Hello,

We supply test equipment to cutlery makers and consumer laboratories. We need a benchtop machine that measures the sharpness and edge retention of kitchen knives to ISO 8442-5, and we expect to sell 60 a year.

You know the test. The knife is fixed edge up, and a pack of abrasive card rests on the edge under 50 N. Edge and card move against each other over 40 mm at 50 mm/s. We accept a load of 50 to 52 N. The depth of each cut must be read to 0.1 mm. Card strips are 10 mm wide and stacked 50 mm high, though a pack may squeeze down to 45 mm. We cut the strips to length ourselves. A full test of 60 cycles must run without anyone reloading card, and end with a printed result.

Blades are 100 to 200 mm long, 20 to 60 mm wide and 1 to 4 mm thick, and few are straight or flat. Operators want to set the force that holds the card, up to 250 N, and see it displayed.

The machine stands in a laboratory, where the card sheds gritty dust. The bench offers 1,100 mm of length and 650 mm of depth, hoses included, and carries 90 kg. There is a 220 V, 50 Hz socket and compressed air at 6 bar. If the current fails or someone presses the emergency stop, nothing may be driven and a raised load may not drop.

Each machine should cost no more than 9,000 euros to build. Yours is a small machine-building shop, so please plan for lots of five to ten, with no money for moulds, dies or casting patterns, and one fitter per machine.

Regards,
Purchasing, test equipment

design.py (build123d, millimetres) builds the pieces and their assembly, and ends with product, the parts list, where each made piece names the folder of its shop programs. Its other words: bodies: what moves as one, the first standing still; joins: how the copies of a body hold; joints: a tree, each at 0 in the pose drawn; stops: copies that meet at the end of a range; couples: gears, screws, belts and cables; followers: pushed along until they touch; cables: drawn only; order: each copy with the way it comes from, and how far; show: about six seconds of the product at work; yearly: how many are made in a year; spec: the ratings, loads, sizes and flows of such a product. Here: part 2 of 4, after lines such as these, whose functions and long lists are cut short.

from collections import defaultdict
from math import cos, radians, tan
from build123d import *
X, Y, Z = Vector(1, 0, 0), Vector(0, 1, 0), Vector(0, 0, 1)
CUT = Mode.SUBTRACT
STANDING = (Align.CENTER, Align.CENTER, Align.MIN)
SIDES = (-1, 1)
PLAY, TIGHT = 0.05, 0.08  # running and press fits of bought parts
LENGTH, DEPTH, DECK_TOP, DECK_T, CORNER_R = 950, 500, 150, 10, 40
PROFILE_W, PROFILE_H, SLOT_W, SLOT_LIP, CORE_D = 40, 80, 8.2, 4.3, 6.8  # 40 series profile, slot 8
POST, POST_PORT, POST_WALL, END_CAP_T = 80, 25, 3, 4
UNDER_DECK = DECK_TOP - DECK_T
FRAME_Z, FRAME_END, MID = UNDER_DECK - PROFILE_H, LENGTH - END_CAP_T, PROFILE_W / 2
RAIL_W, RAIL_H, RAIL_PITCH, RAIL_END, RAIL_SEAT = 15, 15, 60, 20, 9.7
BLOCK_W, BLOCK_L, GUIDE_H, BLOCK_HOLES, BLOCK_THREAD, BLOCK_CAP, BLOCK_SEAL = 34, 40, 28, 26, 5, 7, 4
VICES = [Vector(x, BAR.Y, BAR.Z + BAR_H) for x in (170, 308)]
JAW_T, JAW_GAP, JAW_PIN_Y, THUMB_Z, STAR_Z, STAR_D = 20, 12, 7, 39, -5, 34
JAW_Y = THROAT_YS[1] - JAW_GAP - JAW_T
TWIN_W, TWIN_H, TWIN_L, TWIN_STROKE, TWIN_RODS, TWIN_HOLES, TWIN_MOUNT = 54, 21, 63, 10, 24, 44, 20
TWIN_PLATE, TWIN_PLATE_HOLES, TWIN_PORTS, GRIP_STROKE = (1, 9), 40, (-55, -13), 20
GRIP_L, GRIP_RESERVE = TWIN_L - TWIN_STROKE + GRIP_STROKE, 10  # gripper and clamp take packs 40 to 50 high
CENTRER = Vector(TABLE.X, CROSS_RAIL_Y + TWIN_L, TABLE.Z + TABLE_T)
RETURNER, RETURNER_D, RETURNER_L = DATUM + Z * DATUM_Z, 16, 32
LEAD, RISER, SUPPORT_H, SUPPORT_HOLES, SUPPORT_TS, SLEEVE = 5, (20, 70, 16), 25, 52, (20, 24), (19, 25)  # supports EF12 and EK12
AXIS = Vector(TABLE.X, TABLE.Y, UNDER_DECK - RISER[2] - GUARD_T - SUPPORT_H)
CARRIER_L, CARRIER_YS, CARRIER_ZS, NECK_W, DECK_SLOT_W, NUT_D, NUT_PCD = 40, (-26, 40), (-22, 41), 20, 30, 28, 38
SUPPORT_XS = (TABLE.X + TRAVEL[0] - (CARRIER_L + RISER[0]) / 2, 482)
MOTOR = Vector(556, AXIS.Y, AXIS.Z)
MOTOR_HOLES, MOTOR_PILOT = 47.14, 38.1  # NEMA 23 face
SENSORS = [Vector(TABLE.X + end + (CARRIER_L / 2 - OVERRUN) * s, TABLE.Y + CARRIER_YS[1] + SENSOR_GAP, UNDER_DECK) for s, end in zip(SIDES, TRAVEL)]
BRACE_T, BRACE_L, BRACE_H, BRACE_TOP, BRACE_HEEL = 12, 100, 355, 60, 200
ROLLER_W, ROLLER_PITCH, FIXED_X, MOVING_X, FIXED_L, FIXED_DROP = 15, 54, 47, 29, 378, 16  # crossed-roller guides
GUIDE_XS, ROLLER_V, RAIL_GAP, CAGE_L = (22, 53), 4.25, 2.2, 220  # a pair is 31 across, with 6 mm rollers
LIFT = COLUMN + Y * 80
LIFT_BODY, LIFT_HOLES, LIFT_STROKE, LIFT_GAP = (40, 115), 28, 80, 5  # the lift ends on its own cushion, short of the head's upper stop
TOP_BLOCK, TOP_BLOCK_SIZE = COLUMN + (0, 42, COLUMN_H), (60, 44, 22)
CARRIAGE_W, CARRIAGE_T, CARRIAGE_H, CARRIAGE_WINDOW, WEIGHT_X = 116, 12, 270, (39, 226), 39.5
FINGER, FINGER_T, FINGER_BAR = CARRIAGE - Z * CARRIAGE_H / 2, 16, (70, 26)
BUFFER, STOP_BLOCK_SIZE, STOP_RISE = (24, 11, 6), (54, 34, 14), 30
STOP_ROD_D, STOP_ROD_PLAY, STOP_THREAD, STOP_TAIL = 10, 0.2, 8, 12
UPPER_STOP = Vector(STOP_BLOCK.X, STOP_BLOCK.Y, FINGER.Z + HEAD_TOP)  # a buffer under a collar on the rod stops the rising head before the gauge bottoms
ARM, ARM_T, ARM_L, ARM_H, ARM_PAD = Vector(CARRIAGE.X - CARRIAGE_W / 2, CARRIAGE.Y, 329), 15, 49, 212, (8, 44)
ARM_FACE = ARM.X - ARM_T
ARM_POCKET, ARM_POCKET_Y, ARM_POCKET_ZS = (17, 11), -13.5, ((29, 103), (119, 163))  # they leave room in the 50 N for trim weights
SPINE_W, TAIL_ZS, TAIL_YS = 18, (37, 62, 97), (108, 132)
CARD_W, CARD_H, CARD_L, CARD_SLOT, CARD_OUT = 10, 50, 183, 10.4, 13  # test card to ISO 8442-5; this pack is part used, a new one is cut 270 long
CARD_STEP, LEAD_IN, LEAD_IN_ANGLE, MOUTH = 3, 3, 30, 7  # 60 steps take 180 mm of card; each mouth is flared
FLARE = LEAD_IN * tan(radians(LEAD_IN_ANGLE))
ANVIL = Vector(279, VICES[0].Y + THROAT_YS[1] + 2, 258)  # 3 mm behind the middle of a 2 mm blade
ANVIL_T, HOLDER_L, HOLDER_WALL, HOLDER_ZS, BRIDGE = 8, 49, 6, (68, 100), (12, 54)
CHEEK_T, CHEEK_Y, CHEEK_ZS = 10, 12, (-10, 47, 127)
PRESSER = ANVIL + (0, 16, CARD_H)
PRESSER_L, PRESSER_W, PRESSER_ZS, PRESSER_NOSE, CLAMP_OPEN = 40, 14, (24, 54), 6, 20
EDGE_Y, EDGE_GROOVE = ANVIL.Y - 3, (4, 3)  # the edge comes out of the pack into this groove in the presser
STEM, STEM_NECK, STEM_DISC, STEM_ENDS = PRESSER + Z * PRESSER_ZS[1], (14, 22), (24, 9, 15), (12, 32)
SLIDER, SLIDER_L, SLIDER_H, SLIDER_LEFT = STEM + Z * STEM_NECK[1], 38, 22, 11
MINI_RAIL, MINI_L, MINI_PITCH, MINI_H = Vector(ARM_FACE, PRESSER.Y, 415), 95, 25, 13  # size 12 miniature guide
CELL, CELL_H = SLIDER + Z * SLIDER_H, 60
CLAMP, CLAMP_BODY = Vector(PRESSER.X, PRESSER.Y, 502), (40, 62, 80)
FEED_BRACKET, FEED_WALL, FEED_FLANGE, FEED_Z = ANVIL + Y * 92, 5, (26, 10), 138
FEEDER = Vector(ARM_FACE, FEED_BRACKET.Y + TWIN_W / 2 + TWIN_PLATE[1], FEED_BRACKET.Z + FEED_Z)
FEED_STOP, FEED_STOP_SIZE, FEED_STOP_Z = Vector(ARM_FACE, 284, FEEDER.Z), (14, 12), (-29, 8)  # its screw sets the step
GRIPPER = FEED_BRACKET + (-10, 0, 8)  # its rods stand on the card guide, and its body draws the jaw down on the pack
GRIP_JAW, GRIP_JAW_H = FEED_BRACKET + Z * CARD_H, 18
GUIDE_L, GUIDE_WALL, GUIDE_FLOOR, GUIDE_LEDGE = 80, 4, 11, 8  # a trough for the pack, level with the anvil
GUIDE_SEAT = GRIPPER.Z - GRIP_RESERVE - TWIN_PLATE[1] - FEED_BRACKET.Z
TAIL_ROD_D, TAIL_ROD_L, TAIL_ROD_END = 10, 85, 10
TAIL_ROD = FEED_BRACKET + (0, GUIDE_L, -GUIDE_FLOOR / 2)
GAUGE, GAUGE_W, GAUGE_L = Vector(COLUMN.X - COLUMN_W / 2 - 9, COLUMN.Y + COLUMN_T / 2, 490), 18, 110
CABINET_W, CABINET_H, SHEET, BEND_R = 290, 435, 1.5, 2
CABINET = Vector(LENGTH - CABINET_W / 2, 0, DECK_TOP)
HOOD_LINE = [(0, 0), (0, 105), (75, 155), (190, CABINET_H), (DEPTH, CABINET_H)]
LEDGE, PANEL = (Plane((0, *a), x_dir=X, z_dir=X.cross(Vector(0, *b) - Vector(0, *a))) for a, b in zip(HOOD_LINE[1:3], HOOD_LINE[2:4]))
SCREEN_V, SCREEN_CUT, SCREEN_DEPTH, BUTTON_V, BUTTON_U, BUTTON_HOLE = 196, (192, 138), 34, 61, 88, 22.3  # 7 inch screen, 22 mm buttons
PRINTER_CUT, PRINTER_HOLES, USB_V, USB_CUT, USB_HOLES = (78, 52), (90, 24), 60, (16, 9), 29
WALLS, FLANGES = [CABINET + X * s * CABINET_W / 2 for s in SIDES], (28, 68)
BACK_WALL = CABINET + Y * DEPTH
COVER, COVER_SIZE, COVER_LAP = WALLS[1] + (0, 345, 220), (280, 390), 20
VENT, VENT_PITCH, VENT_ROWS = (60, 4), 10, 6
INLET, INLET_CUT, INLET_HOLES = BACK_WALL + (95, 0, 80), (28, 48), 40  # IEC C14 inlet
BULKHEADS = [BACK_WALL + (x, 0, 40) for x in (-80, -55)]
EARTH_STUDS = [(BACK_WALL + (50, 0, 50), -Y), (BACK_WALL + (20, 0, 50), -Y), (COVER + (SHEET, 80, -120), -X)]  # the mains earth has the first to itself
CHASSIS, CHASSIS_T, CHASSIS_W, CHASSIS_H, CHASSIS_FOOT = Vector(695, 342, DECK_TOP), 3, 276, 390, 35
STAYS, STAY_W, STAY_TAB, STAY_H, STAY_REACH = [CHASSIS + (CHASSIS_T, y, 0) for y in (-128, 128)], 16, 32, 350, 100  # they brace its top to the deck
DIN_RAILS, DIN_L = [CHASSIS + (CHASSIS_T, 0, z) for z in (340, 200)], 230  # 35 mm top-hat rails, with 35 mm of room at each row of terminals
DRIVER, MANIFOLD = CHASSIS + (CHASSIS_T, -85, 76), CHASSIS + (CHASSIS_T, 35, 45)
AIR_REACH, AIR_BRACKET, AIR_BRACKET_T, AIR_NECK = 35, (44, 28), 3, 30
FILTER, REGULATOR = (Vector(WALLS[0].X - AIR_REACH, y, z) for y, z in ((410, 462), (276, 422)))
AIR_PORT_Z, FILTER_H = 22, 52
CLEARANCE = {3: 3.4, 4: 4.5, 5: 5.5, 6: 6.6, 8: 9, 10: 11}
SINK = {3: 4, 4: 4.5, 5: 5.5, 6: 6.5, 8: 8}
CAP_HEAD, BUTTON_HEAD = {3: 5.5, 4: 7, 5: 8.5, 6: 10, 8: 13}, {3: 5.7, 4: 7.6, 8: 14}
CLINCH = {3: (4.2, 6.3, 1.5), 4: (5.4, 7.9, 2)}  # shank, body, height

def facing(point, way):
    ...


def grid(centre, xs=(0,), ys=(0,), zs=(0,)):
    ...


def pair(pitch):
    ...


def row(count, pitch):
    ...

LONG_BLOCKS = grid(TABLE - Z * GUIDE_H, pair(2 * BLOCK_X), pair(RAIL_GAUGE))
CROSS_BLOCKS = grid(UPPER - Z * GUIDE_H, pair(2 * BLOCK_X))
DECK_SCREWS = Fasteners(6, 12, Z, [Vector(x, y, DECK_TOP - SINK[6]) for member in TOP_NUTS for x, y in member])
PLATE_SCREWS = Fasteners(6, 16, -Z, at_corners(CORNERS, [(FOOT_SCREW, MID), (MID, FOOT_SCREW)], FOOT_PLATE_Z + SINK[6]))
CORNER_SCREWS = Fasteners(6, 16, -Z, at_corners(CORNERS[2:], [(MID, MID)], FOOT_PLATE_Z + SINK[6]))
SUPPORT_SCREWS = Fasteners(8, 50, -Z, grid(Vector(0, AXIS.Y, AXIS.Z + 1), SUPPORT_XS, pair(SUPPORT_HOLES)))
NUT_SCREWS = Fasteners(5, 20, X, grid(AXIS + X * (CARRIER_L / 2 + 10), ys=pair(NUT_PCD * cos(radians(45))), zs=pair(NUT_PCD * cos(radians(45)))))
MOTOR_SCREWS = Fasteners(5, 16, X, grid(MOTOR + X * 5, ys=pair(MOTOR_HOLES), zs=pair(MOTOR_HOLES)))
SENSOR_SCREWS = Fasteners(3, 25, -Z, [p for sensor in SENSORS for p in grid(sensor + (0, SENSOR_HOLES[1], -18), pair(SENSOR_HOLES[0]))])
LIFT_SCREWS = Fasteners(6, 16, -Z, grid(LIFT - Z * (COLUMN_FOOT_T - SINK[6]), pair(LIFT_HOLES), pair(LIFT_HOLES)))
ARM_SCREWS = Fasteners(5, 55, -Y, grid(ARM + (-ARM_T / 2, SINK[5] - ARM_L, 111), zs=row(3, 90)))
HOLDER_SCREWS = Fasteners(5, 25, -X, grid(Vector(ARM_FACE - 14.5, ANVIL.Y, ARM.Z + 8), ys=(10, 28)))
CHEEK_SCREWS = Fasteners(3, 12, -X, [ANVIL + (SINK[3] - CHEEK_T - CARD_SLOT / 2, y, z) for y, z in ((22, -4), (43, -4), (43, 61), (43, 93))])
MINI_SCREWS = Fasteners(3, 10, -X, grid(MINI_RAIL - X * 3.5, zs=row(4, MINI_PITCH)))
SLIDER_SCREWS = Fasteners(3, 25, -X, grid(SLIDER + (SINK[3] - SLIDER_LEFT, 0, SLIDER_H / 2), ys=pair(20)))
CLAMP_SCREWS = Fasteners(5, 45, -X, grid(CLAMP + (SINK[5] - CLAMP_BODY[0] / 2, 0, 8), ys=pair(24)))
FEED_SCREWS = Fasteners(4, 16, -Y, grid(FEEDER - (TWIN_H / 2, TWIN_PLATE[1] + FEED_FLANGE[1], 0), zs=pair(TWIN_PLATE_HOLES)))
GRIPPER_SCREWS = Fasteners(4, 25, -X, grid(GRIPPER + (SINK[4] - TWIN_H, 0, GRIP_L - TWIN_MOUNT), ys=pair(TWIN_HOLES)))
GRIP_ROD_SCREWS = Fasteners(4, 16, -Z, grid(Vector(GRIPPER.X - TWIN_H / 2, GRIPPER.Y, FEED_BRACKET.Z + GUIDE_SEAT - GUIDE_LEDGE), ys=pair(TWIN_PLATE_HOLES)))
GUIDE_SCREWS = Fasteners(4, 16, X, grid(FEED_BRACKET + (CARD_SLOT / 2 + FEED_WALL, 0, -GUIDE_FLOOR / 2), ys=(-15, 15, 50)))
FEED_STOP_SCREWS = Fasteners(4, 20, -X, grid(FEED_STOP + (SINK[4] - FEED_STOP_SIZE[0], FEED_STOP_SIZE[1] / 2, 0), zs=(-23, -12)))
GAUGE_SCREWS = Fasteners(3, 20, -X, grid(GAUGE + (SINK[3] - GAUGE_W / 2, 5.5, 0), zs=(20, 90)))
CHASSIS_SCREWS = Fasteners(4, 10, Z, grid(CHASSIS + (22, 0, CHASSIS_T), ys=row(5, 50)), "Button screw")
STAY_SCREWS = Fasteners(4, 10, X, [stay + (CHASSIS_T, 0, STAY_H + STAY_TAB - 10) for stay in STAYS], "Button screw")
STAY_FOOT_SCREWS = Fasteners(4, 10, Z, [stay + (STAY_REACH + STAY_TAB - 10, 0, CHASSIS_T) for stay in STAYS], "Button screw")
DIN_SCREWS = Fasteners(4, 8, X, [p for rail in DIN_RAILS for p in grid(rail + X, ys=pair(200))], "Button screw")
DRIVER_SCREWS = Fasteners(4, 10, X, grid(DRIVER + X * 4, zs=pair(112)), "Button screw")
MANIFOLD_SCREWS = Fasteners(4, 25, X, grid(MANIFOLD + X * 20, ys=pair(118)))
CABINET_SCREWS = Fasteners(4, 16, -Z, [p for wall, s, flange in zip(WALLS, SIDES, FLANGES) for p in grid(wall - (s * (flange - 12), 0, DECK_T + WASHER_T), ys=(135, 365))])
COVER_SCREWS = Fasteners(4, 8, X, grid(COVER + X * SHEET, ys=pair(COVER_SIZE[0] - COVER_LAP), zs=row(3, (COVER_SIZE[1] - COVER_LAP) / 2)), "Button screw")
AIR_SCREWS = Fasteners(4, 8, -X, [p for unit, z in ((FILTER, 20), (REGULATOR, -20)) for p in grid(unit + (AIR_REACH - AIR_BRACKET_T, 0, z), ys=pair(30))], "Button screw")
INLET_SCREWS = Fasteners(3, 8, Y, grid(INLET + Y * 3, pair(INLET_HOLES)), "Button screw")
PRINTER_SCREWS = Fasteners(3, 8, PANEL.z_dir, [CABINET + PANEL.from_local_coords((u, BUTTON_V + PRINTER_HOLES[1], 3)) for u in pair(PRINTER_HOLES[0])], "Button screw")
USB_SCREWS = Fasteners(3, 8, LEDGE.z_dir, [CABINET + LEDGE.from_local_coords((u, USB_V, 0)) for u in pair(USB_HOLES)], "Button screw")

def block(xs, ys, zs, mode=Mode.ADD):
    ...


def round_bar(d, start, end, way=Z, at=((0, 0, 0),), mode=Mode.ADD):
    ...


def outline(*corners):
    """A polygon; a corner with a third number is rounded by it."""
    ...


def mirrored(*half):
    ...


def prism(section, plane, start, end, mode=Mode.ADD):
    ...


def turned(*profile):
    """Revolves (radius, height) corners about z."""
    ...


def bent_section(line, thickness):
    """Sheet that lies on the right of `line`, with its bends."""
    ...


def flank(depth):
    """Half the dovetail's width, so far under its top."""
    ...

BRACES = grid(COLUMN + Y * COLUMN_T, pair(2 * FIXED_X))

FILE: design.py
def make_arm():
    pad, pad_h = ARM_PAD
    with BuildPart() as arm:
        # The corner under the pad has the cutter's radius
        prism(outline((0, 0), (0, ARM_H), (-ARM_L - pad, ARM_H), (-ARM_L - pad, ARM_H - pad_h), (-ARM_L, ARM_H - pad_h - 3, 7), (-ARM_L, 0)), Plane.YZ, -ARM_T - pad, 0)
        block((-ARM_T - pad, -ARM_T), (-ARM_L - pad, 0), (0, ARM_H - pad_h), CUT)
        for low, high in ARM_POCKET_ZS:
            prism(Pos(ARM_POCKET_Y, 0) * mirrored((ARM_POCKET[0] / 2, low, 7), (ARM_POCKET[0] / 2, high, 7)), Plane.YZ, -ARM_T, ARM_POCKET[1] - ARM_T, CUT)
        ARM_SCREWS.clear(ARM, sunk=True)
        MINI_SCREWS.tap(ARM)
        for screws in (HOLDER_SCREWS, CLAMP_SCREWS):
            screws.tap(ARM, through=True)
    return arm.part


def flare(x, side, end, zs):
    """The lead-in at the rear end of a wall that stands on that side of the card."""
    prism(outline((x, end - LEAD_IN), (x + side * FLARE, end), (x, end)), Plane.XY, *zs, CUT)


def make_card_holder():
    """Anvil, right cheek and bridge in one; the flange goes on the arm."""
    slot, (flange, top), (bridge_l, bridge_z) = CARD_SLOT / 2, HOLDER_ZS, BRIDGE
    inner, throat = HOLDER_L - bridge_l, HOLDER_L - LEAD_IN
    with BuildPart() as holder:
        block((-slot, slot), (0, HOLDER_L), (-ANVIL_T, top))
        block((slot, slot + HOLDER_WALL), (0, HOLDER_L + MOUTH), (-ANVIL_T, top))
        block((0, ARM_FACE - ANVIL.X), (0, HOLDER_L), (flange, top))
        prism(outline((0, 0), (throat, 0), (HOLDER_L, -FLARE), (HOLDER_L, bridge_z + FLARE), (throat, bridge_z), (inner, bridge_z, 2), (inner, top), (0, top)), Plane.YZ, -slot, slot, CUT)
        prism(outline((0, flange + 3), (inner, flange + 3, 4.5), (inner, top), (0, top)), Plane.YZ, slot, PRESSER_W / 2 + 1, CUT)
        flare(slot, 1, HOLDER_L + MOUTH, (-ANVIL_T, top))
        HOLDER_SCREWS.clear(ANVIL, sunk=True)
        CHEEK_SCREWS.tap(ANVIL)
    return holder.part


CHEEK = ANVIL + (-CARD_SLOT / 2, CHEEK_Y, 0)


def make_cheek():
    (low, step, top), back, front = CHEEK_ZS, HOLDER_L + LEAD_IN - CHEEK_Y, HOLDER_L - BRIDGE[0] - CHEEK_Y
    with BuildPart() as cheek:
        prism(outline((0, low), (back, low), (back, top), (front, top), (front, step, 7), (0, step)), Plane.YZ, -CHEEK_T, 0)
        flare(0, -1, back, (low, top))
        CHEEK_SCREWS.clear(CHEEK, sunk=True)
    return cheek.part


def make_presser():
    half, (neck, top) = PRESSER_L / 2, PRESSER_ZS
    with BuildPart() as presser:
        prism(outline((-half - PRESSER_NOSE, 0), (half, 0), (half, top), (-half, top), (-half, neck - 4, 6), (-half - PRESSER_NOSE, neck - 10)), Plane.YZ, *pair(CARD_W))
        block(pair(PRESSER_W), (-half, half), PRESSER_ZS)
        block((CARD_W / 2, PRESSER_W / 2), (-half, half), (neck, neck + GRIP_RESERVE), CUT)  # clears the holder's wall on the lowest pack
        block(pair(CARD_W), [EDGE_Y - PRESSER.Y + y for y in pair(EDGE_GROOVE[0])], (0, EDGE_GROOVE[1]), CUT)
        round_bar(8, top - STEM_ENDS[0] - 2.5, top, mode=CUT)
    return presser.part


def make_stem():
    """M8 at both ends, set with thread lock: presser below, slider and load cell above."""
    (neck_d, neck_h), (disc_d, disc_low, disc_high), (below, above) = STEM_NECK, STEM_DISC, STEM_ENDS
    neck, disc, top = neck_d / 2, disc_d / 2, neck_h + above
    with BuildPart() as stem:
        turned((3.2, -below), (4, 0.8 - below), (4, -2.5), (3.1, -2.5), (3.1, 0), (neck, 0), (neck, disc_low), (disc, disc_low), (disc, disc_high),
               (neck, disc_high), (neck, neck_h), (4, neck_h), (4, top - 0.8), (3.2, top))
    return stem.part


def make_slider():
    with BuildPart() as slider:
        block((-SLIDER_LEFT, ARM_FACE - MINI_H - SLIDER.X), pair(SLIDER_L), (0, SLIDER_H))
        round_bar(8.5, 0, SLIDER_H, mode=CUT)
        SLIDER_SCREWS.clear(SLIDER, sunk=True)
    return slider.part


def make_feed_bracket():
    """Hangs on the feed cylinder; its foot is the right wall of the card's trough."""
    (flange, flange_t), half = FEED_FLANGE, TWIN_W / 2
    left, right, end, top = CARD_SLOT / 2, CARD_SLOT / 2 + FEED_WALL, GUIDE_L + MOUTH, FEED_Z + half
    with BuildPart() as bracket:
        prism(outline((-half, -GUIDE_FLOOR), (end, -GUIDE_FLOOR), (end, CARD_H), (half, CARD_H, 10), (half, top), (0, top, 10), (-half, 75, 20)), Plane.YZ, left, right)
        block((right, flange), (half - flange_t, half), (FEED_Z - half, top))
        round_bar(16, left, right, X, [(0, 2, 100)], CUT)
        flare(left, 1, end, (-GUIDE_FLOOR, CARD_H))
        for screws in (FEED_SCREWS, GUIDE_SCREWS):
            screws.clear(FEED_BRACKET)
    return bracket.part


def make_card_guide():
    """Floor and left wall of the trough, and the gripper's fixed jaw; the grip cylinder's rods stand on its ledge."""
    slot, half, end, low = CARD_SLOT / 2, TWIN_W / 2, GUIDE_L + MOUTH, CARD_H - GRIP_RESERVE - 1
    under = [(-half, GUIDE_SEAT - GUIDE_LEDGE), (half, GUIDE_SEAT - GUIDE_LEDGE), (half + 15, -GUIDE_FLOOR, 10)]
    with BuildPart() as guide:
        prism(outline(*under, (end, -GUIDE_FLOOR), (end, CARD_H), (half + 3, CARD_H), (half + 3, low, 6.5), (-half, low)), Plane.YZ, -slot - GUIDE_WALL, -slot)
        prism(outline(*under, (GUIDE_L, -GUIDE_FLOOR), (GUIDE_L, -FLARE), (GUIDE_L - LEAD_IN, 0), (-half, 0)), Plane.YZ, -slot, slot)
        block((GRIPPER.X - TWIN_H - FEED_BRACKET.X, slot), pair(TWIN_W), (GUIDE_SEAT - GUIDE_LEDGE, GUIDE_SEAT))
        flare(-slot, -1, end, (-GUIDE_FLOOR, CARD_H))
        GRIP_ROD_SCREWS.clear(FEED_BRACKET)
        GUIDE_SCREWS.tap(FEED_BRACKET, through=True)
        round_bar(6, GUIDE_L - TAIL_ROD_END - 2, GUIDE_L, Y, [Z * (TAIL_ROD.Z - FEED_BRACKET.Z)], CUT)
    return guide.part


def make_feed_stop():
    width, depth = FEED_STOP_SIZE
    with BuildPart() as stop:
        block((-width, 0), (0, depth), FEED_STOP_Z)
        round_bar(6, 0, depth, Y, [-X * width / 2], CUT)
        FEED_STOP_SCREWS.clear(FEED_STOP, sunk=True)
    return stop.part


def make_grip_jaw():
    half = TWIN_W / 2
    with BuildPart() as jaw:
        prism(outline((-half, 0), (half - LEAD_IN, 0), (half, FLARE), (half, GRIP_JAW_H), (-half, GRIP_JAW_H)), Plane.YZ, GRIPPER.X - GRIP_JAW.X, CARD_W / 2 - 0.5)
        GRIPPER_SCREWS.tap(GRIP_JAW, through=True)
    return jaw.part


def make_tail_rod():
    """Carries the tail of the card pack; M6 end."""
    r = TAIL_ROD_D / 2
    with BuildPart() as rod:
        turned((2.3, -TAIL_ROD_END), (3, 0.7 - TAIL_ROD_END), (3, -2), (2.3, -2), (2.3, 0), (r, 0), (r, TAIL_ROD_L - 1), (r - 1, TAIL_ROD_L))
    return rod.part


# ---------------------------------------------------------------- Cabinet
def vents(*centres):
    with Locations(*centres), GridLocations(VENT[0] + 15, VENT_PITCH, 2, VENT_ROWS):
        SlotOverall(*VENT, mode=CUT)


def make_hood():
    with BuildPart() as hood:
        prism(bent_section(HOOD_LINE, SHEET), Plane.YZ, *pair(CABINET_W))
        with BuildSketch(PANEL):
            with Locations((0, SCREEN_V)):
                RectangleRounded(*SCREEN_CUT, 1)
            with Locations((0, BUTTON_V)):
                RectangleRounded(*PRINTER_CUT, 1)
                with GridLocations(2 * BUTTON_U, 0, 2, 1):
                    Circle(BUTTON_HOLE / 2)
        extrude(amount=-SHEET, mode=CUT)
        with BuildSketch(LEDGE), Locations((0, USB_V)):
            RectangleRounded(*USB_CUT, 1)
        extrude(amount=-SHEET, mode=CUT)
        USB_SCREWS.clear(CABINET)
        PRINTER_SCREWS.clear(CABINET, d=CLINCH[3][0])
    return hood.part


def wall_line(side):
    flange = FLANGES[side > 0]
    return [(0, CABINET_H), (0, 0), (-flange, 0)] if side > 0 else [(flange, 0), (0, 0), (0, CABINET_H)]


def side_wall(side):
    """Fits inside the hood; its flange is screwed to the deck."""
    inside = outline(*HOOD_LINE[:-1], (DEPTH - SHEET, CABINET_H), (DEPTH - SHEET, 0))
    room = (inside - bent_section(HOOD_LINE, SHEET)).faces().sort_by(SortBy.AREA)[-1]
    with BuildPart() as wall:
        prism(bent_section(wall_line(side), SHEET), Plane.XZ, -DEPTH, 0)
        prism(room, Plane.YZ, *pair(CABINET_W), Mode.INTERSECT)
        CABINET_SCREWS.clear(WALLS[side > 0], d=CLINCH[4][0])
    return wall.part


def make_left_wall():
    with BuildPart() as wall:
        add(side_wall(-1))
        AIR_SCREWS.clear(WALLS[0], d=CLINCH[4][0])
    return wall.part


def make_right_wall():
    with BuildPart() as wall:
        add(side_wall(1))
        with BuildSketch(Plane.YZ), Locations((COVER.Y, COVER.Z - DECK_TOP)):
            RectangleRounded(*[size - 2 * COVER_LAP for size in COVER_SIZE], 5)
        extrude(amount=-SHEET, mode=CUT)
        COVER_SCREWS.clear(WALLS[1], d=CLINCH[4][0])
    return wall.part


def make_back_wall():
    with BuildPart() as wall:
        with BuildSketch(Plane.XZ):
            Rectangle(CABINET_W, CABINET_H - SHEET, align=(Align.CENTER, Align.MIN))
            vents((30, 360), (30, 160))
            with Locations((INLET.X - BACK_WALL.X, INLET.Z - BACK_WALL.Z)):
                RectangleRounded(*INLET_CUT, 1, mode=CUT)
        extrude(amount=SHEET)
        INLET_SCREWS.clear(BACK_WALL, d=CLINCH[3][0])
        round_bar(4, 0, SHEET, -Y, [point - BACK_WALL for point, way in EARTH_STUDS[:2]], CUT)
        round_bar(14.5, 0, SHEET, -Y, [p - BACK_WALL for p in BULKHEADS], CUT)
    return wall.part


def make_cover():
    with BuildPart() as cover:
        with BuildSketch(Plane.YZ):
            RectangleRounded(*COVER_SIZE, 4)
        extrude(amount=SHEET)
        COVER_SCREWS.clear(COVER)
        round_bar(4, 0, SHEET, -X, [EARTH_STUDS[2][0] - COVER], CUT)
    return cover.part


CHASSIS_LINE = [(CHASSIS_FOOT, 0), (0, 0), (0, CHASSIS_H)]
STAY_LINE = [(STAY_REACH + STAY_TAB, 0), (STAY_REACH, 0), (0, STAY_H), (0, STAY_H + STAY_TAB)]
AIR_BRACKET_LINE = [(AIR_REACH, AIR_BRACKET[1]), (AIR_REACH, 0), (-AIR_BRACKET[0] / 2, 0)]


def make_chassis():
    with BuildPart() as chassis:
        prism(bent_section(CHASSIS_LINE, CHASSIS_T), Plane.XZ, *pair(CHASSIS_W))
        CHASSIS_SCREWS.clear(CHASSIS)
        for screws in (DIN_SCREWS, DRIVER_SCREWS, MANIFOLD_SCREWS, STAY_SCREWS):
            screws.clear(CHASSIS, d=CLINCH[4][0])
    return chassis.part


def make_chassis_stay():
    with BuildPart() as stay:
        prism(bent_section(STAY_LINE, CHASSIS_T), Plane.XZ, *pair(STAY_W))
        for screws in (STAY_SCREWS, STAY_FOOT_SCREWS):
            screws.clear(STAYS[0], d=CLEARANCE[5])
    return stay.part


def make_air_bracket():
    with BuildPart() as bracket:
        prism(bent_section(AIR_BRACKET_LINE, AIR_BRACKET_T), Plane.XZ, *pair(AIR_BRACKET[0]))
        fillet(bracket.edges().filter_by(Axis.Z).group_by(Axis.X)[0], 15)
        round_bar(AIR_NECK + 0.5, 0, AIR_BRACKET_T, mode=CUT)
        AIR_SCREWS.clear(FILTER)
    return bracket.part


# ---------------------------------------------------------------- Bought parts
def hex_section(across_flats):
    with BuildSketch() as section:
        RegularPolygon(across_flats / 2, 6, major_radius=False)
    return section.sketch


def make_screw(name):
    d, length = map(int, name.rpartition("M")[2].split("x"))
    with BuildPart() as screw:
        if name.startswith("Cap"):
            r, top = CAP_HEAD[d] / 2, d
            head = [(r, 0), (r, 0.9 * top), (r - 0.1 * top, top)]
        else:
            r, top = BUTTON_HEAD[d] / 2, 0.55 * d
            head = [(r, 0), (r, 0.15 * top), (0.8 * r, 0.7 * top, d / 2), (0.42 * r, top)]
        turned((0.4 * d, -length), (d / 2, 0.1 * d - length), (d / 2, 0), *head)
        prism(hex_section(r * (0.9 if name.startswith("Cap") else 0.66)), Plane.XY, 0.45 * top, top, CUT)
    return screw.part


def make_set_screw(length, d=4):
    with BuildPart() as screw:
        turned((0.4 * d, -length), (d / 2, 0.1 * d - length), (d / 2, 0))
        prism(hex_section(d / 2), Plane.XY, -d / 2, 0, CUT)
    return screw.part


def make_nut(d, across_flats, height):
    with BuildPart() as nut:
        prism(hex_section(across_flats), Plane.XY, 0, height)
        Hole(d / 2)
    return nut.part


def make_lock_nut():
    with BuildPart() as nut:
        prism(hex_section(13), Plane.XY, 0, 6.8)
        turned((6.1, 6.8), (6.1, 9.2, 1))
        Hole(STOP_THREAD / 2)
    return nut.part


def make_set_collar():
    with BuildPart() as collar:
        round_bar(20, *pair(10))
        Hole(STOP_ROD_D / 2)
        round_bar(4, 0, 10, X, mode=CUT)
    return collar.part


def make_ring(d, bore, height):
    with BuildPart() as ring:
        round_bar(d, 0, height)
        if bore:
            Hole(bore / 2)
    return ring.part


def make_clinch_nut(d):
    shank, body, height = CLINCH[d]
    with BuildPart() as nut:
        turned((shank / 2, -0.9), (shank / 2, 0), (body / 2, 0), (body / 2, height))
        Hole(d / 2)
    return nut.part


def make_t_nut():
    with BuildPart() as nut:
        prism(mirrored((3.9, -1.3), (3.9, -SLOT_LIP), (8.5, -SLOT_LIP), (8.5, -7.3), (5, -10.3)), Plane.YZ, *pair(19))
        Hole(3)
    return nut.part


def make_end_cap():
    with BuildPart() as cap:
        with BuildSketch(Plane.YZ):
            RectangleRounded(PROFILE_W, PROFILE_H, 2)
        extrude(amount=END_CAP_T)
        round_bar(CORE_D + TIGHT, -10, 0, X, [(0, 0, z) for z in pair(PROFILE_W)])
    return cap.part


def make_foot():
    with BuildPart() as foot:
        turned((30, 0, 2), (30, 11, 4), (12, 19), (9, 26), (5, 26), (5, 75))
    return foot.part


def make_grommet(hole):
    r = hole / 2
    with BuildPart() as grommet:
        turned((r - 0.5, -DECK_T - 3), (r + 0.7, -DECK_T), (r, -DECK_T), (r, 0), (r + 2, 0), (r + 2, 1.5))
        Hole(r - 2)
    return grommet.part


def rail_section(width, height, grow=0):
    r, top = width / 2 + grow, height + grow
    return mirrored((r, 0), (r, 0.3 * height), (r - width / 8, 0.42 * height), (r - width / 8, 0.62 * height), (r, 0.74 * height), (r, top))


def make_rail(length):
    with BuildPart() as rail:
        prism(rail_section(RAIL_W, RAIL_H), Plane.YZ, 0, length)
        with Locations(*[(x, 0, RAIL_H) for x in range(RAIL_END, length, RAIL_PITCH)]):
            CounterBoreHole(4.5 / 2, 7.5 / 2, RAIL_H - RAIL_SEAT)
    return rail.part


BALL_RETURNS, MINI_RETURNS = grid(Z * 11, ys=pair(24)), grid(Z * 6.5, ys=pair(20))


def block_slice(start, end, inset):
    prism(mirrored((BLOCK_W / 2 - inset, 4.3), (BLOCK_W / 2 - inset, GUIDE_H - 2 * inset, 1)), Plane.YZ, start, end)
    prism(rail_section(RAIL_W, RAIL_H, PLAY), Plane.YZ, start, end, CUT)


def make_block():
    with BuildPart() as body:
        block_slice(*pair(BLOCK_L), 0)
        round_bar(4, GUIDE_H - BLOCK_THREAD, GUIDE_H, at=grid(Vector(), pair(BLOCK_HOLES), pair(BLOCK_HOLES)), mode=CUT)
        round_bar(4, *pair(BLOCK_L), X, BALL_RETURNS, CUT)
    return body.part


def make_block_end():
    with BuildPart() as end:
        block_slice(0, BLOCK_CAP, 0.3)
        round_bar(4 + TIGHT, -4, 0, X, BALL_RETURNS)
        round_bar(4, 3, BLOCK_CAP, X, BALL_RETURNS, CUT)
    return end.part

def make_block_wiper():
    with BuildPart() as wiper:
        block_slice(0, BLOCK_SEAL, 0.6)
        round_bar(4 + TIGHT, -4, 0, X, BALL_RETURNS)
    return wiper.part


def make_mini_rail():
    with BuildPart() as rail:
        prism(rail_section(12, 8), Plane.YZ, *pair(MINI_L))
        with Locations(*[(x, 0, 8) for x in row(4, MINI_PITCH)]):
            CounterBoreHole(3.5 / 2, 3, 4.5)
    return rail.part


def make_mini_block():
    with BuildPart() as body:
        block(pair(27), pair(27), (3, MINI_H))
        prism(rail_section(12, 8, PLAY), Plane.YZ, *pair(27), CUT)
        round_bar(3, MINI_H - 4, MINI_H, at=grid(Vector(), pair(15), pair(20)), mode=CUT)
        round_bar(3, *pair(27), X, MINI_RETURNS, CUT)
    return body.part


def make_mini_wiper():
    with BuildPart() as wiper:
        block((0, 4), pair(27), (3, MINI_H - 1))
        prism(rail_section(12, 8, PLAY), Plane.YZ, 0, 4, CUT)
        round_bar(3 + TIGHT, -3, 0, X, MINI_RETURNS)
    return wiper.part


GUIDE_MIDDLE, ROLLER_Y = sum(GUIDE_XS) / 2, -ROLLER_W / 2
ROLLER_TRACK = Pos(GUIDE_MIDDLE, ROLLER_Y) * RegularPolygon(ROLLER_V, 4)


def make_fixed_rail():
    """Upright, drawn for the right side; the rollers run in its V."""
    with BuildPart() as rail:
        block((GUIDE_MIDDLE + RAIL_GAP / 2, GUIDE_XS[1]), (-ROLLER_W, 0), pair(FIXED_L))
        prism(ROLLER_TRACK, Plane.XY, *pair(FIXED_L), CUT)
        with Locations(*[facing((FIXED_X, -ROLLER_W, z), -Y) for z in row(7, ROLLER_PITCH)]):
            CounterBoreHole(5.5 / 2, 9 / 2, SINK[5])
    return rail.part


def make_moving_rail():
    with BuildPart() as rail:
        block((GUIDE_XS[0], GUIDE_MIDDLE - RAIL_GAP / 2), (-ROLLER_W - 1, -1), pair(CARRIAGE_H))
        prism(ROLLER_TRACK, Plane.XY, *pair(CARRIAGE_H), CUT)
        prism(Pos(-PLAY) * ROLLER_TRACK, Plane.XY, *pair(CAGE_L))
        round_bar(5, 0, ROLLER_W + 1, -Y, grid(X * MOVING_X, zs=row(5, ROLLER_PITCH)), CUT)
    return rail.part


SUPPORT_FACES = [x - AXIS.X + s * t / 2 for x, t in zip(SUPPORT_XS, (SUPPORT_TS[0], SLEEVE[1])) for s in SIDES]
SCREW_END = SUPPORT_FACES[3] + 30
COUPLING_SCREWS = ((-6, 4.5), (13, 3.5))  # place along the coupling, and the shaft's flat
BEARING_NUT = Plane(AXIS + X * SUPPORT_FACES[3], x_dir=-Z, z_dir=X).location


def make_ball_screw():
    a, b, c, d = SUPPORT_FACES
    with BuildPart() as screw:
        round_bar(10, a, SCREW_END, X)
        round_bar(16, b + 1, c, X)
        round_bar(12, c, d + 14, X)
        block((SCREW_END - 14, SCREW_END), pair(10), (-5, -4.5), CUT)  # flat
    return screw.part


def make_bearing_nut():
    with BuildPart() as lock:
        block(pair(19), pair(19), (0, 12))
        Hole(6)
        round_bar(4, 0, 10, X, [(0, 0, 6)], CUT)
    return lock.part


def make_ball_nut():
    with BuildPart() as nut:
        round_bar(NUT_D, -32, 0, X)
        round_bar(48, 0, 10, X)
        block((-32, 10), pair(48), pair(40), Mode.INTERSECT)
        round_bar(16, -32, 10, X, mode=CUT)
        NUT_SCREWS.clear(AXIS + X * CARRIER_L / 2)
    return nut.part


def make_support(thickness, bore):
    with BuildPart() as support:
        prism(mirrored((RISER[1] / 2, SUPPORT_H), (RISER[1] / 2, 1), (18, 1), (18, -18)), Plane.YZ, *pair(thickness))
        round_bar(bore + PLAY, *pair(thickness), X, mode=CUT)
        SUPPORT_SCREWS.clear(Vector(SUPPORT_XS[0], AXIS.Y, AXIS.Z))
    return support.part


def make_coupling():
    with BuildPart() as coupling:
        round_bar(25, -12, 18, X)
        round_bar(10, -12, 2, X, mode=CUT)
        round_bar(8, 2, 18, X, mode=CUT)
        round_bar(4, 0, 13, -Z, [(x, 0, 0) for x, flat in COUPLING_SCREWS], CUT)
    return coupling.part


def make_motor():
    with BuildPart() as motor:
        block((0, 76), pair(57), pair(57))
        round_bar(12, 5, 76, X, grid(Vector(), ys=pair(MOTOR_HOLES + 2), zs=pair(MOTOR_HOLES + 2)), CUT)
        round_bar(MOTOR_PILOT, -1.6, 0, X)
        round_bar(8 + PLAY, -1.6, 10, X, mode=CUT)
        round_bar(12, 10, 15, X, mode=CUT)
        MOTOR_SCREWS.clear(MOTOR)
    return motor.part


def make_motor_shaft():
    with BuildPart() as shaft:
        round_bar(8, -24, 11, X)
        round_bar(11, 10 + PLAY, 15 - PLAY, X)
        block((-24, -6), pair(8), (-4, -3.5), CUT)  # flat
    return shaft.part


def make_sensor():
    with BuildPart() as sensor:
        block(pair(18), (0, 36), (-18, 0))
        SENSOR_SCREWS.clear(SENSORS[0])
    return sensor.part


def twin_cylinder(length, ports):
    """Rods leave along +y; ports are (point, way)."""
    bores = grid(Z * TWIN_H / 2, pair(TWIN_RODS))
    with BuildPart() as body:
        prism(mirrored((TWIN_W / 2, 0, 1), (TWIN_W / 2, TWIN_H, 1), (6, TWIN_H), (6, TWIN_H - 3), (2, TWIN_H - 3), (2, TWIN_H)), Plane.XZ, 0, length)
        round_bar(8 + PLAY, -42, 0, Y, bores, CUT)
        round_bar(18, -length, 1.5 - length, Y, bores, CUT)
        round_bar(14, 0.5 - length, 1.5 - length, Y, bores)
        with Locations(*grid(Vector(0, TWIN_MOUNT - length, TWIN_H), pair(TWIN_HOLES))):
            CounterBoreHole(4.5 / 2, 7.5 / 2, SINK[4])
        for point, way in ports:
            round_bar(5, -6, 0, way, [point], CUT)
    return body.part


def make_twin_rod():
    with BuildPart() as rod:
        block(pair(TWIN_W - 2), TWIN_PLATE, (1, TWIN_H - 1))
        round_bar(8, -40, TWIN_PLATE[0], Y, grid(Z * TWIN_H / 2, pair(TWIN_RODS)))
        round_bar(4, *TWIN_PLATE, Y, grid(Z * TWIN_H / 2, pair(TWIN_PLATE_HOLES)), CUT)
    return rod.part


CENTRER_PORTS = [(Vector(-TWIN_W / 2, y, TWIN_H / 2), -X) for y in TWIN_PORTS]
FEEDER_PORTS = [(Vector(-TWIN_RODS / 2, y, TWIN_H), Z) for y in TWIN_PORTS]
GRIPPER_PORTS = [(Vector(0, -GRIP_L, TWIN_H / 2), -Y), (Vector(TWIN_W / 2, TWIN_PORTS[1] - 45, TWIN_H / 2), X)]
CLAMP_PORTS = [(Vector(-10, CLAMP_BODY[1] / 2, z), Y) for z in (72, 30)]
LIFT_PORTS = [(Vector(0, LIFT_BODY[0] / 2, z), Y) for z in (15, 100)]


def make_return_cylinder():
    """Threaded body; the rod leaves along -y, and a spring draws it back."""
    with BuildPart() as body:
        round_bar(RETURNER_D, 0.5, RETURNER_L, Y)
        round_bar(5 + PLAY, 0, 20, Y, mode=CUT)
        round_bar(5, RETURNER_L - 6, RETURNER_L, Y, mode=CUT)
    return body.part


def make_clamp_cylinder():
    width, depth, height = CLAMP_BODY
    with BuildPart() as body:
        Box(*CLAMP_BODY, align=STANDING)
        chamfer(body.edges().filter_by(Axis.Z), 1)
        for y in (-22, 0, 22):  # sensor grooves
            block((-width / 2, 3 - width / 2), (y - 2, y + 2), (0, height), CUT)
        round_bar(12 + PLAY, 0, 60, mode=CUT)
        round_bar(6, depth / 2 - 10, depth / 2, -Y, grid(Z * 14, pair(24)), CUT)
        CLAMP_SCREWS.clear(CLAMP, sunk=True)
        for point, way in CLAMP_PORTS:
            round_bar(5, -6, 0, way, [point], CUT)
    return body.part


def make_clamp_rod():
    with BuildPart() as rod:
        turned((4, -10), (4, 8), (6, 8), (6, 70))
    return rod.part


def make_lift_cylinder():
    with BuildPart() as body:
        Box(LIFT_BODY[0], *LIFT_BODY, align=STANDING)
        fillet(body.edges().filter_by(Axis.Z), 3)
        round_bar(12 + PLAY, 8, LIFT_BODY[1], mode=CUT)
        LIFT_SCREWS.tap(LIFT)
        for point, way in LIFT_PORTS:
            round_bar(5, -6, 0, way, [point], CUT)
    return body.part


LIFT_PAD = Vector(LIFT.X, LIFT.Y, FINGER.Z - FINGER_T - LIFT_GAP - 15)


def make_lift_rod():
    with BuildPart() as rod:
        round_bar(12, LIFT.Z + 8 - LIFT_PAD.Z, 0)
        round_bar(6, -12, 0, mode=CUT)
    return rod.part


def make_lift_pad():
    with BuildPart() as pad:
        turned((3, -10), (3, 0), (10, 0), (10, 15, 2))
    return pad.part


def make_load_cell():
    with BuildPart() as cell:
        Box(20, 40, CELL_H, align=STANDING)
        block(pair(20), (-20, 10), (42, 46), CUT)
        block(pair(20), (-10, 20), (13, 17), CUT)
        round_bar(9, 20, 28, -Y, [(0, 0, 24)])
        round_bar(8, 0, 12, mode=CUT)
        round_bar(8, CELL_H - 12, CELL_H, mode=CUT)
    return cell.part


def make_depth_gauge():
    with BuildPart() as gauge:
        Box(GAUGE_W, GAUGE_W, GAUGE_L, align=STANDING)
        round_bar(4 + PLAY, 0, GAUGE_L - 10, mode=CUT)
        GAUGE_SCREWS.clear(GAUGE, sunk=True)
    return gauge.part


def make_gauge_rod():
    """A plunger with a ball tip, fast to nothing."""
    with BuildPart() as rod:
        turned((0.5, 0), (2, 1.5), (2, 120))
    return rod.part


def make_throttle():
    """Banjo flow control, M5 stud down, tube socket toward +x."""
    with BuildPart() as valve:
        turned((2.5, -4), (2.5, 0), (5, 0), (5, 14), (3.5, 14), (3.5, 17), (1.5, 17), (1.5, 20), (3.5, 20), (3.5, 23))
        round_bar(9.5, 0, 13, X, [(0, 0, 8)])
        round_bar(7, 9, 13, X, [(0, 0, 8)], CUT)
    return valve.part


def make_elbow():
    with BuildPart() as elbow:
        turned((2.5, -4), (2.5, 0), (4.5, 0), (4.5, 13))
        round_bar(8, 0, 16, X, [(0, 0, 8)])
        round_bar(4, 8, 16, X, [(0, 0, 8)], CUT)
    return elbow.part


def make_collet(tube, length):
    with BuildPart() as collet:
        round_bar(tube + 3, -4, 0)
        round_bar(tube + 7, 0, length)
        Hole(tube / 2)
    return collet.part


def make_air_fitting(length=10):
    with BuildPart() as fitting:
        turned((6.6, -8), (6.6, 6), (6, 6), (6, length))
        prism(hex_section(15), Plane.XY, 0, 6)
        round_bar(9, length - 4, length, mode=CUT)
    return fitting.part


TEE_L, TEE_BRANCH = 26, Vector(11, 0, 14)


def make_air_tee():
    with BuildPart() as tee:
        add(make_air_fitting(TEE_L))
        round_bar(11, -TEE_BRANCH.X, 0, X, [TEE_BRANCH])
        round_bar(9, -4, 0, X, [TEE_BRANCH], CUT)
    return tee.part


def make_extension():
    with BuildPart() as nipple:
        prism(hex_section(11), Plane.XY, 0, 28)
        round_bar(5, -4, 0)
        round_bar(5, 22, 28, mode=CUT)
    return nipple.part


def make_stepped(*profile):
    with BuildPart() as part:
        turned(*profile)
    return part.part


STAR_TIP = -flank(-STAR_Z - 3)


def make_star_knob():
    with BuildPart() as knob:
        with BuildSketch(Plane.XY.offset(45)):
            Circle(STAR_D / 2)
            with PolarLocations(21.5, 6):
                Circle(7, mode=CUT)
        extrude(amount=13)
        chamfer(knob.faces().sort_by(Axis.Z)[-1].edges(), 1.5)
        turned((3, 0), (3, 32), (6.5, 32), (6.5, 45))
    return knob.part


def make_card_pack():
    with BuildPart() as pack:
        block(pair(CARD_W), (-CARD_OUT, CARD_L - CARD_OUT), (0, CARD_H))
    return pack.part


SCREEN_INSERTS = grid(-Z * SCREEN_DEPTH, pair(140), pair(SCREEN_CUT[1] - 18))


def make_screen():
    with BuildPart() as screen:
        with BuildSketch():
            RectangleRounded(200, 160, 5)
        extrude(amount=6)
        chamfer(screen.faces().sort_by(Axis.Z)[-1].edges(), 2)
        block(pair(182), pair(150), (5.5, 6), CUT)
        block(pair(SCREEN_CUT[0] - 1), pair(SCREEN_CUT[1] - 1), (-SCREEN_DEPTH, 0))
        round_bar(4, 0, 10, at=SCREEN_INSERTS, mode=CUT)
    return screen.part


def make_screen_clamp():
    with BuildPart() as clamp:
        block(pair(14), (-15, 6), (-2, 0))
        block(pair(14), (3, 6), (0, SCREEN_DEPTH - SHEET))
        round_bar(CLEARANCE[4], -2, 0, at=[(0, -9)], mode=CUT)
    return clamp.part


def make_screen_glass():
    with BuildPart() as glass:
        Box(182, 104, 0.8, align=STANDING)
        block(pair(154), pair(88), (0.5, 0.8), CUT)
    return glass.part


def make_printer():
    with BuildPart() as printer:
        with BuildSketch():
            RectangleRounded(102, 66, 2)
        extrude(amount=3)
        block(pair(82), (-26, 19), (2, 3), CUT)
        block(pair(80), (-25, 17), (2, 3.5))  # paper door
        block(pair(PRINTER_CUT[0] - 1), pair(PRINTER_CUT[1] - 1), (-45, 0))
        round_bar(CLEARANCE[3], 0, 3, at=[(u, PRINTER_HOLES[1]) for u in pair(PRINTER_HOLES[0])], mode=CUT)
    return printer.part


def make_usb_socket():
    with BuildPart() as socket:
        block(pair(38), pair(12), (-SHEET - 8, -SHEET))
        block(pair(USB_CUT[0] - 1), pair(USB_CUT[1] - 1), (-25, 0))
        block(pair(12.5), pair(5.1), (-9, 0), CUT)
        round_bar(3, -10, 0, at=[(u, 0) for u in pair(USB_HOLES)], mode=CUT)
    return socket.part


def make_switch_body():
    with BuildPart() as body:
        turned((10, -45), (10, -15), (11, -15), (11, 0), (15, 0), (15, 8), (13.5, 11))
        round_bar(22 + PLAY, 2, 11, mode=CUT)
    return body.part


def make_inlet():
    with BuildPart() as inlet:
        block(pair(50), (0, 3), pair(58))
        block(pair(INLET_CUT[0] - 1), (-28, 0), pair(INLET_CUT[1] - 1))
        block(pair(23), (-14, 3), (-21, -5), CUT)
        block(pair(18), (3, 6), (8, 20))  # rocker
        INLET_SCREWS.clear(INLET)
    return inlet.part


def din_section(grow=0):
    return mirrored((13.5 + grow, 0), (13.5 + grow, 6.5 - grow), (17.5 + grow, 6.5 - grow), (17.5 + grow, 7.5))


ON_DIN = Plane((0, 0, 0), x_dir=Z, z_dir=Y)


def make_din_rail():
    with BuildPart() as rail:
        prism(din_section(), ON_DIN, *pair(DIN_L))
        block((1, 7.5), pair(DIN_L), pair(25), CUT)
        DIN_SCREWS.clear(DIN_RAILS[0])
    return rail.part


def din_unit(width, height, depth):
    with BuildPart() as unit:
        block((4, depth - 15), pair(width), pair(height))
        block((depth - 15, depth), pair(width), pair(height / 2))
        prism(din_section(PLAY), ON_DIN, *pair(width), CUT)
    return unit.part


def make_driver():
    with BuildPart() as driver:
        block((0, 4), pair(34), pair(122))
        block((4, 76), pair(34), pair(100))
        DRIVER_SCREWS.clear(DRIVER)
    return driver.part


VALVE_YS = row(5, 19)


def make_manifold():
    with BuildPart() as manifold:
        block((0, 20), pair(130), pair(58))
        for y in VALVE_YS:
            block((20, 47), (y - 9, y + 9), (-28, 70))
        MANIFOLD_SCREWS.clear(MANIFOLD)
    return manifold.part


def regulator(body_h, bowl=False):
    """Knob up; its neck goes through the bracket at z = 0."""
    with BuildPart() as unit:
        block(pair(40), pair(40), (-body_h, 0))
        chamfer(unit.edges().filter_by(Axis.Z), 7)
        turned((AIR_NECK / 2, 0), (AIR_NECK / 2, 10), (13.5, 10), (13.5, 42, 2))
        for way in (Y, -Y, -X):
            round_bar(13.2 if way.Y else 9.7, 10, 20, way, [(0, 0, -AIR_PORT_Z)], CUT)
        if bowl:
            round_bar(30, -body_h, 8 - body_h, mode=CUT)
    return unit.part


def make_tie_mount(bundle):
    centre = [-X * (bundle / 2 + 3.5)]
    with BuildPart() as mount:
        block((-3, 0), pair(20), pair(20))
        round_bar(bundle + 3, -2, 2, Y, centre)
        round_bar(bundle, -2, 2, Y, centre, CUT)
    return mount.part


def make_pressure_gauge():
    with BuildPart() as gauge:
        turned((4.85, -8), (4.85, 0), (7, 0), (7, 3), (21, 3, 2), (21, 26, 1.5))
        round_bar(35, 24, 26, mode=CUT)
    return gauge.part


# ---------------------------------------------------------------- Places
def on_panel(u, v, w=0):
    return Pos(CABINET) * PANEL.location * Pos(u, v, w)


def turned_to(point, way, x_way):
    return Plane(point, x_dir=x_way, z_dir=way).location


def ports_of(place, ports):
    return [((place * Pos(point)).position, Plane(place).from_local_coords(way) - place.position) for point, way in ports]


BLOCKS = [Pos(p) for p in LONG_BLOCKS] + [Pos(p) * Rot(Z=90) for p in CROSS_BLOCKS]
FEEDER_AT, GRIPPER_AT = turned_to(FEEDER, -X, -Z), turned_to(GRIPPER, -X, Y)
MINI_BLOCK_AT = turned_to(Vector(ARM_FACE, SLIDER.Y, SLIDER.Z + SLIDER_H / 2 + 7.5), -X, Z)
JAWS = [vice + (0, JAW_Y, THUMB_Z) for vice in VICES]
STARS = [vice + (0, STAR_TIP, STAR_Z) for vice in VICES]
GAUGE_ROD = Vector(GAUGE.X, GAUGE.Y, ARM.Z + TAIL_ZS[1])
COLLARS = [TOP_BLOCK - Z * (TOP_BLOCK_SIZE[2] + 5.2), UPPER_STOP + Z * (BUFFER[2] + 5)]
STEP_SCREW = FEED_STOP - X * FEED_STOP_SIZE[0] / 2
STEP_TIP = FEED_BRACKET.Y + TWIN_W / 2 - FEED_FLANGE[1] - CARD_STEP
CENTRER_AIR, GRIPPER_AIR = ports_of(Pos(CENTRER), CENTRER_PORTS), ports_of(GRIPPER_AT, GRIPPER_PORTS)
PORTS = [CENTRER_AIR[0], *ports_of(Pos(LIFT), LIFT_PORTS), *ports_of(Pos(CLAMP), CLAMP_PORTS), *ports_of(FEEDER_AT, FEEDER_PORTS),
         (GRIPPER_AIR[0][0] + Z * 28, Z), GRIPPER_AIR[1], CENTRER_AIR[1]]
SOCKET_WAYS = [-Y, Z, Z, -X, -X, Z, Z, -X, Z, Y]
THROTTLES = [turned_to(point, way, socket) for (point, way), socket in zip(PORTS, SOCKET_WAYS)]

AIR_UNITS = [Pos(FILTER), Pos(REGULATOR) * Rot(X=180)]
AIR_AXES = [FILTER - Z * AIR_PORT_Z, REGULATOR + Z * AIR_PORT_Z]
AIR_FITTINGS = [(AIR_AXES[1] + way * 20, way) for way in (Y, -Y)]
TEE_AT, ELBOW_AT = turned_to(AIR_AXES[0] - Y * 20, -Y, -Z), turned_to(RETURNER + Y * RETURNER_L, Y, X)
TEE_SOCKETS = ports_of(TEE_AT, [(Z * TEE_L, Z), (TEE_BRANCH, X)])
DIN_UNITS = {"Breaker": (0, 75, (36, 82, 72)), "Power supply": (0, 15, (63, 110, 115)), "Terminal block": (0, -60, (62, 45, 48)), "Earth terminal": (0, -103, (20, 45, 48)),
             "Controller": (1, 30, (130, 95, 82)), "Amplifier": (1, -52, (25, 85, 70)), "Relay": (1, -78, (18, 78, 66))}
DIN_AT = {name: DIN_RAILS[rail] + Y * y for name, (rail, y, size) in DIN_UNITS.items()}
TIE_MOUNTS = [WALLS[0] + (0, y, 16) for y in (263, 368, 485)]
LOOP_MOUNTS = [BRACES[1] + (BRACE_T / 2, y, z) for y, z in ((45, 165), (30, 315))]  # they keep the hoses' pull off the head
FRAME_MID = FRAME_Z + PROFILE_H / 2
T_NUTS = [Pos(p.X, p.Y, z) * Rot(X=tilt) * Rot(Z=0 if p.Y in (MID, DEPTH - MID) else 90)
          for seats, z, tilt in ((DECK_SCREWS.seats, UNDER_DECK, 0), (PLATE_SCREWS.seats + CORNER_SCREWS.seats, FRAME_Z, 180))
          for p in (Vector(round(s.X), round(s.Y)) for s in seats)]


def every(places, piece):
    return [(Pos(place) if isinstance(place, Vector) else place) * piece for place in places]
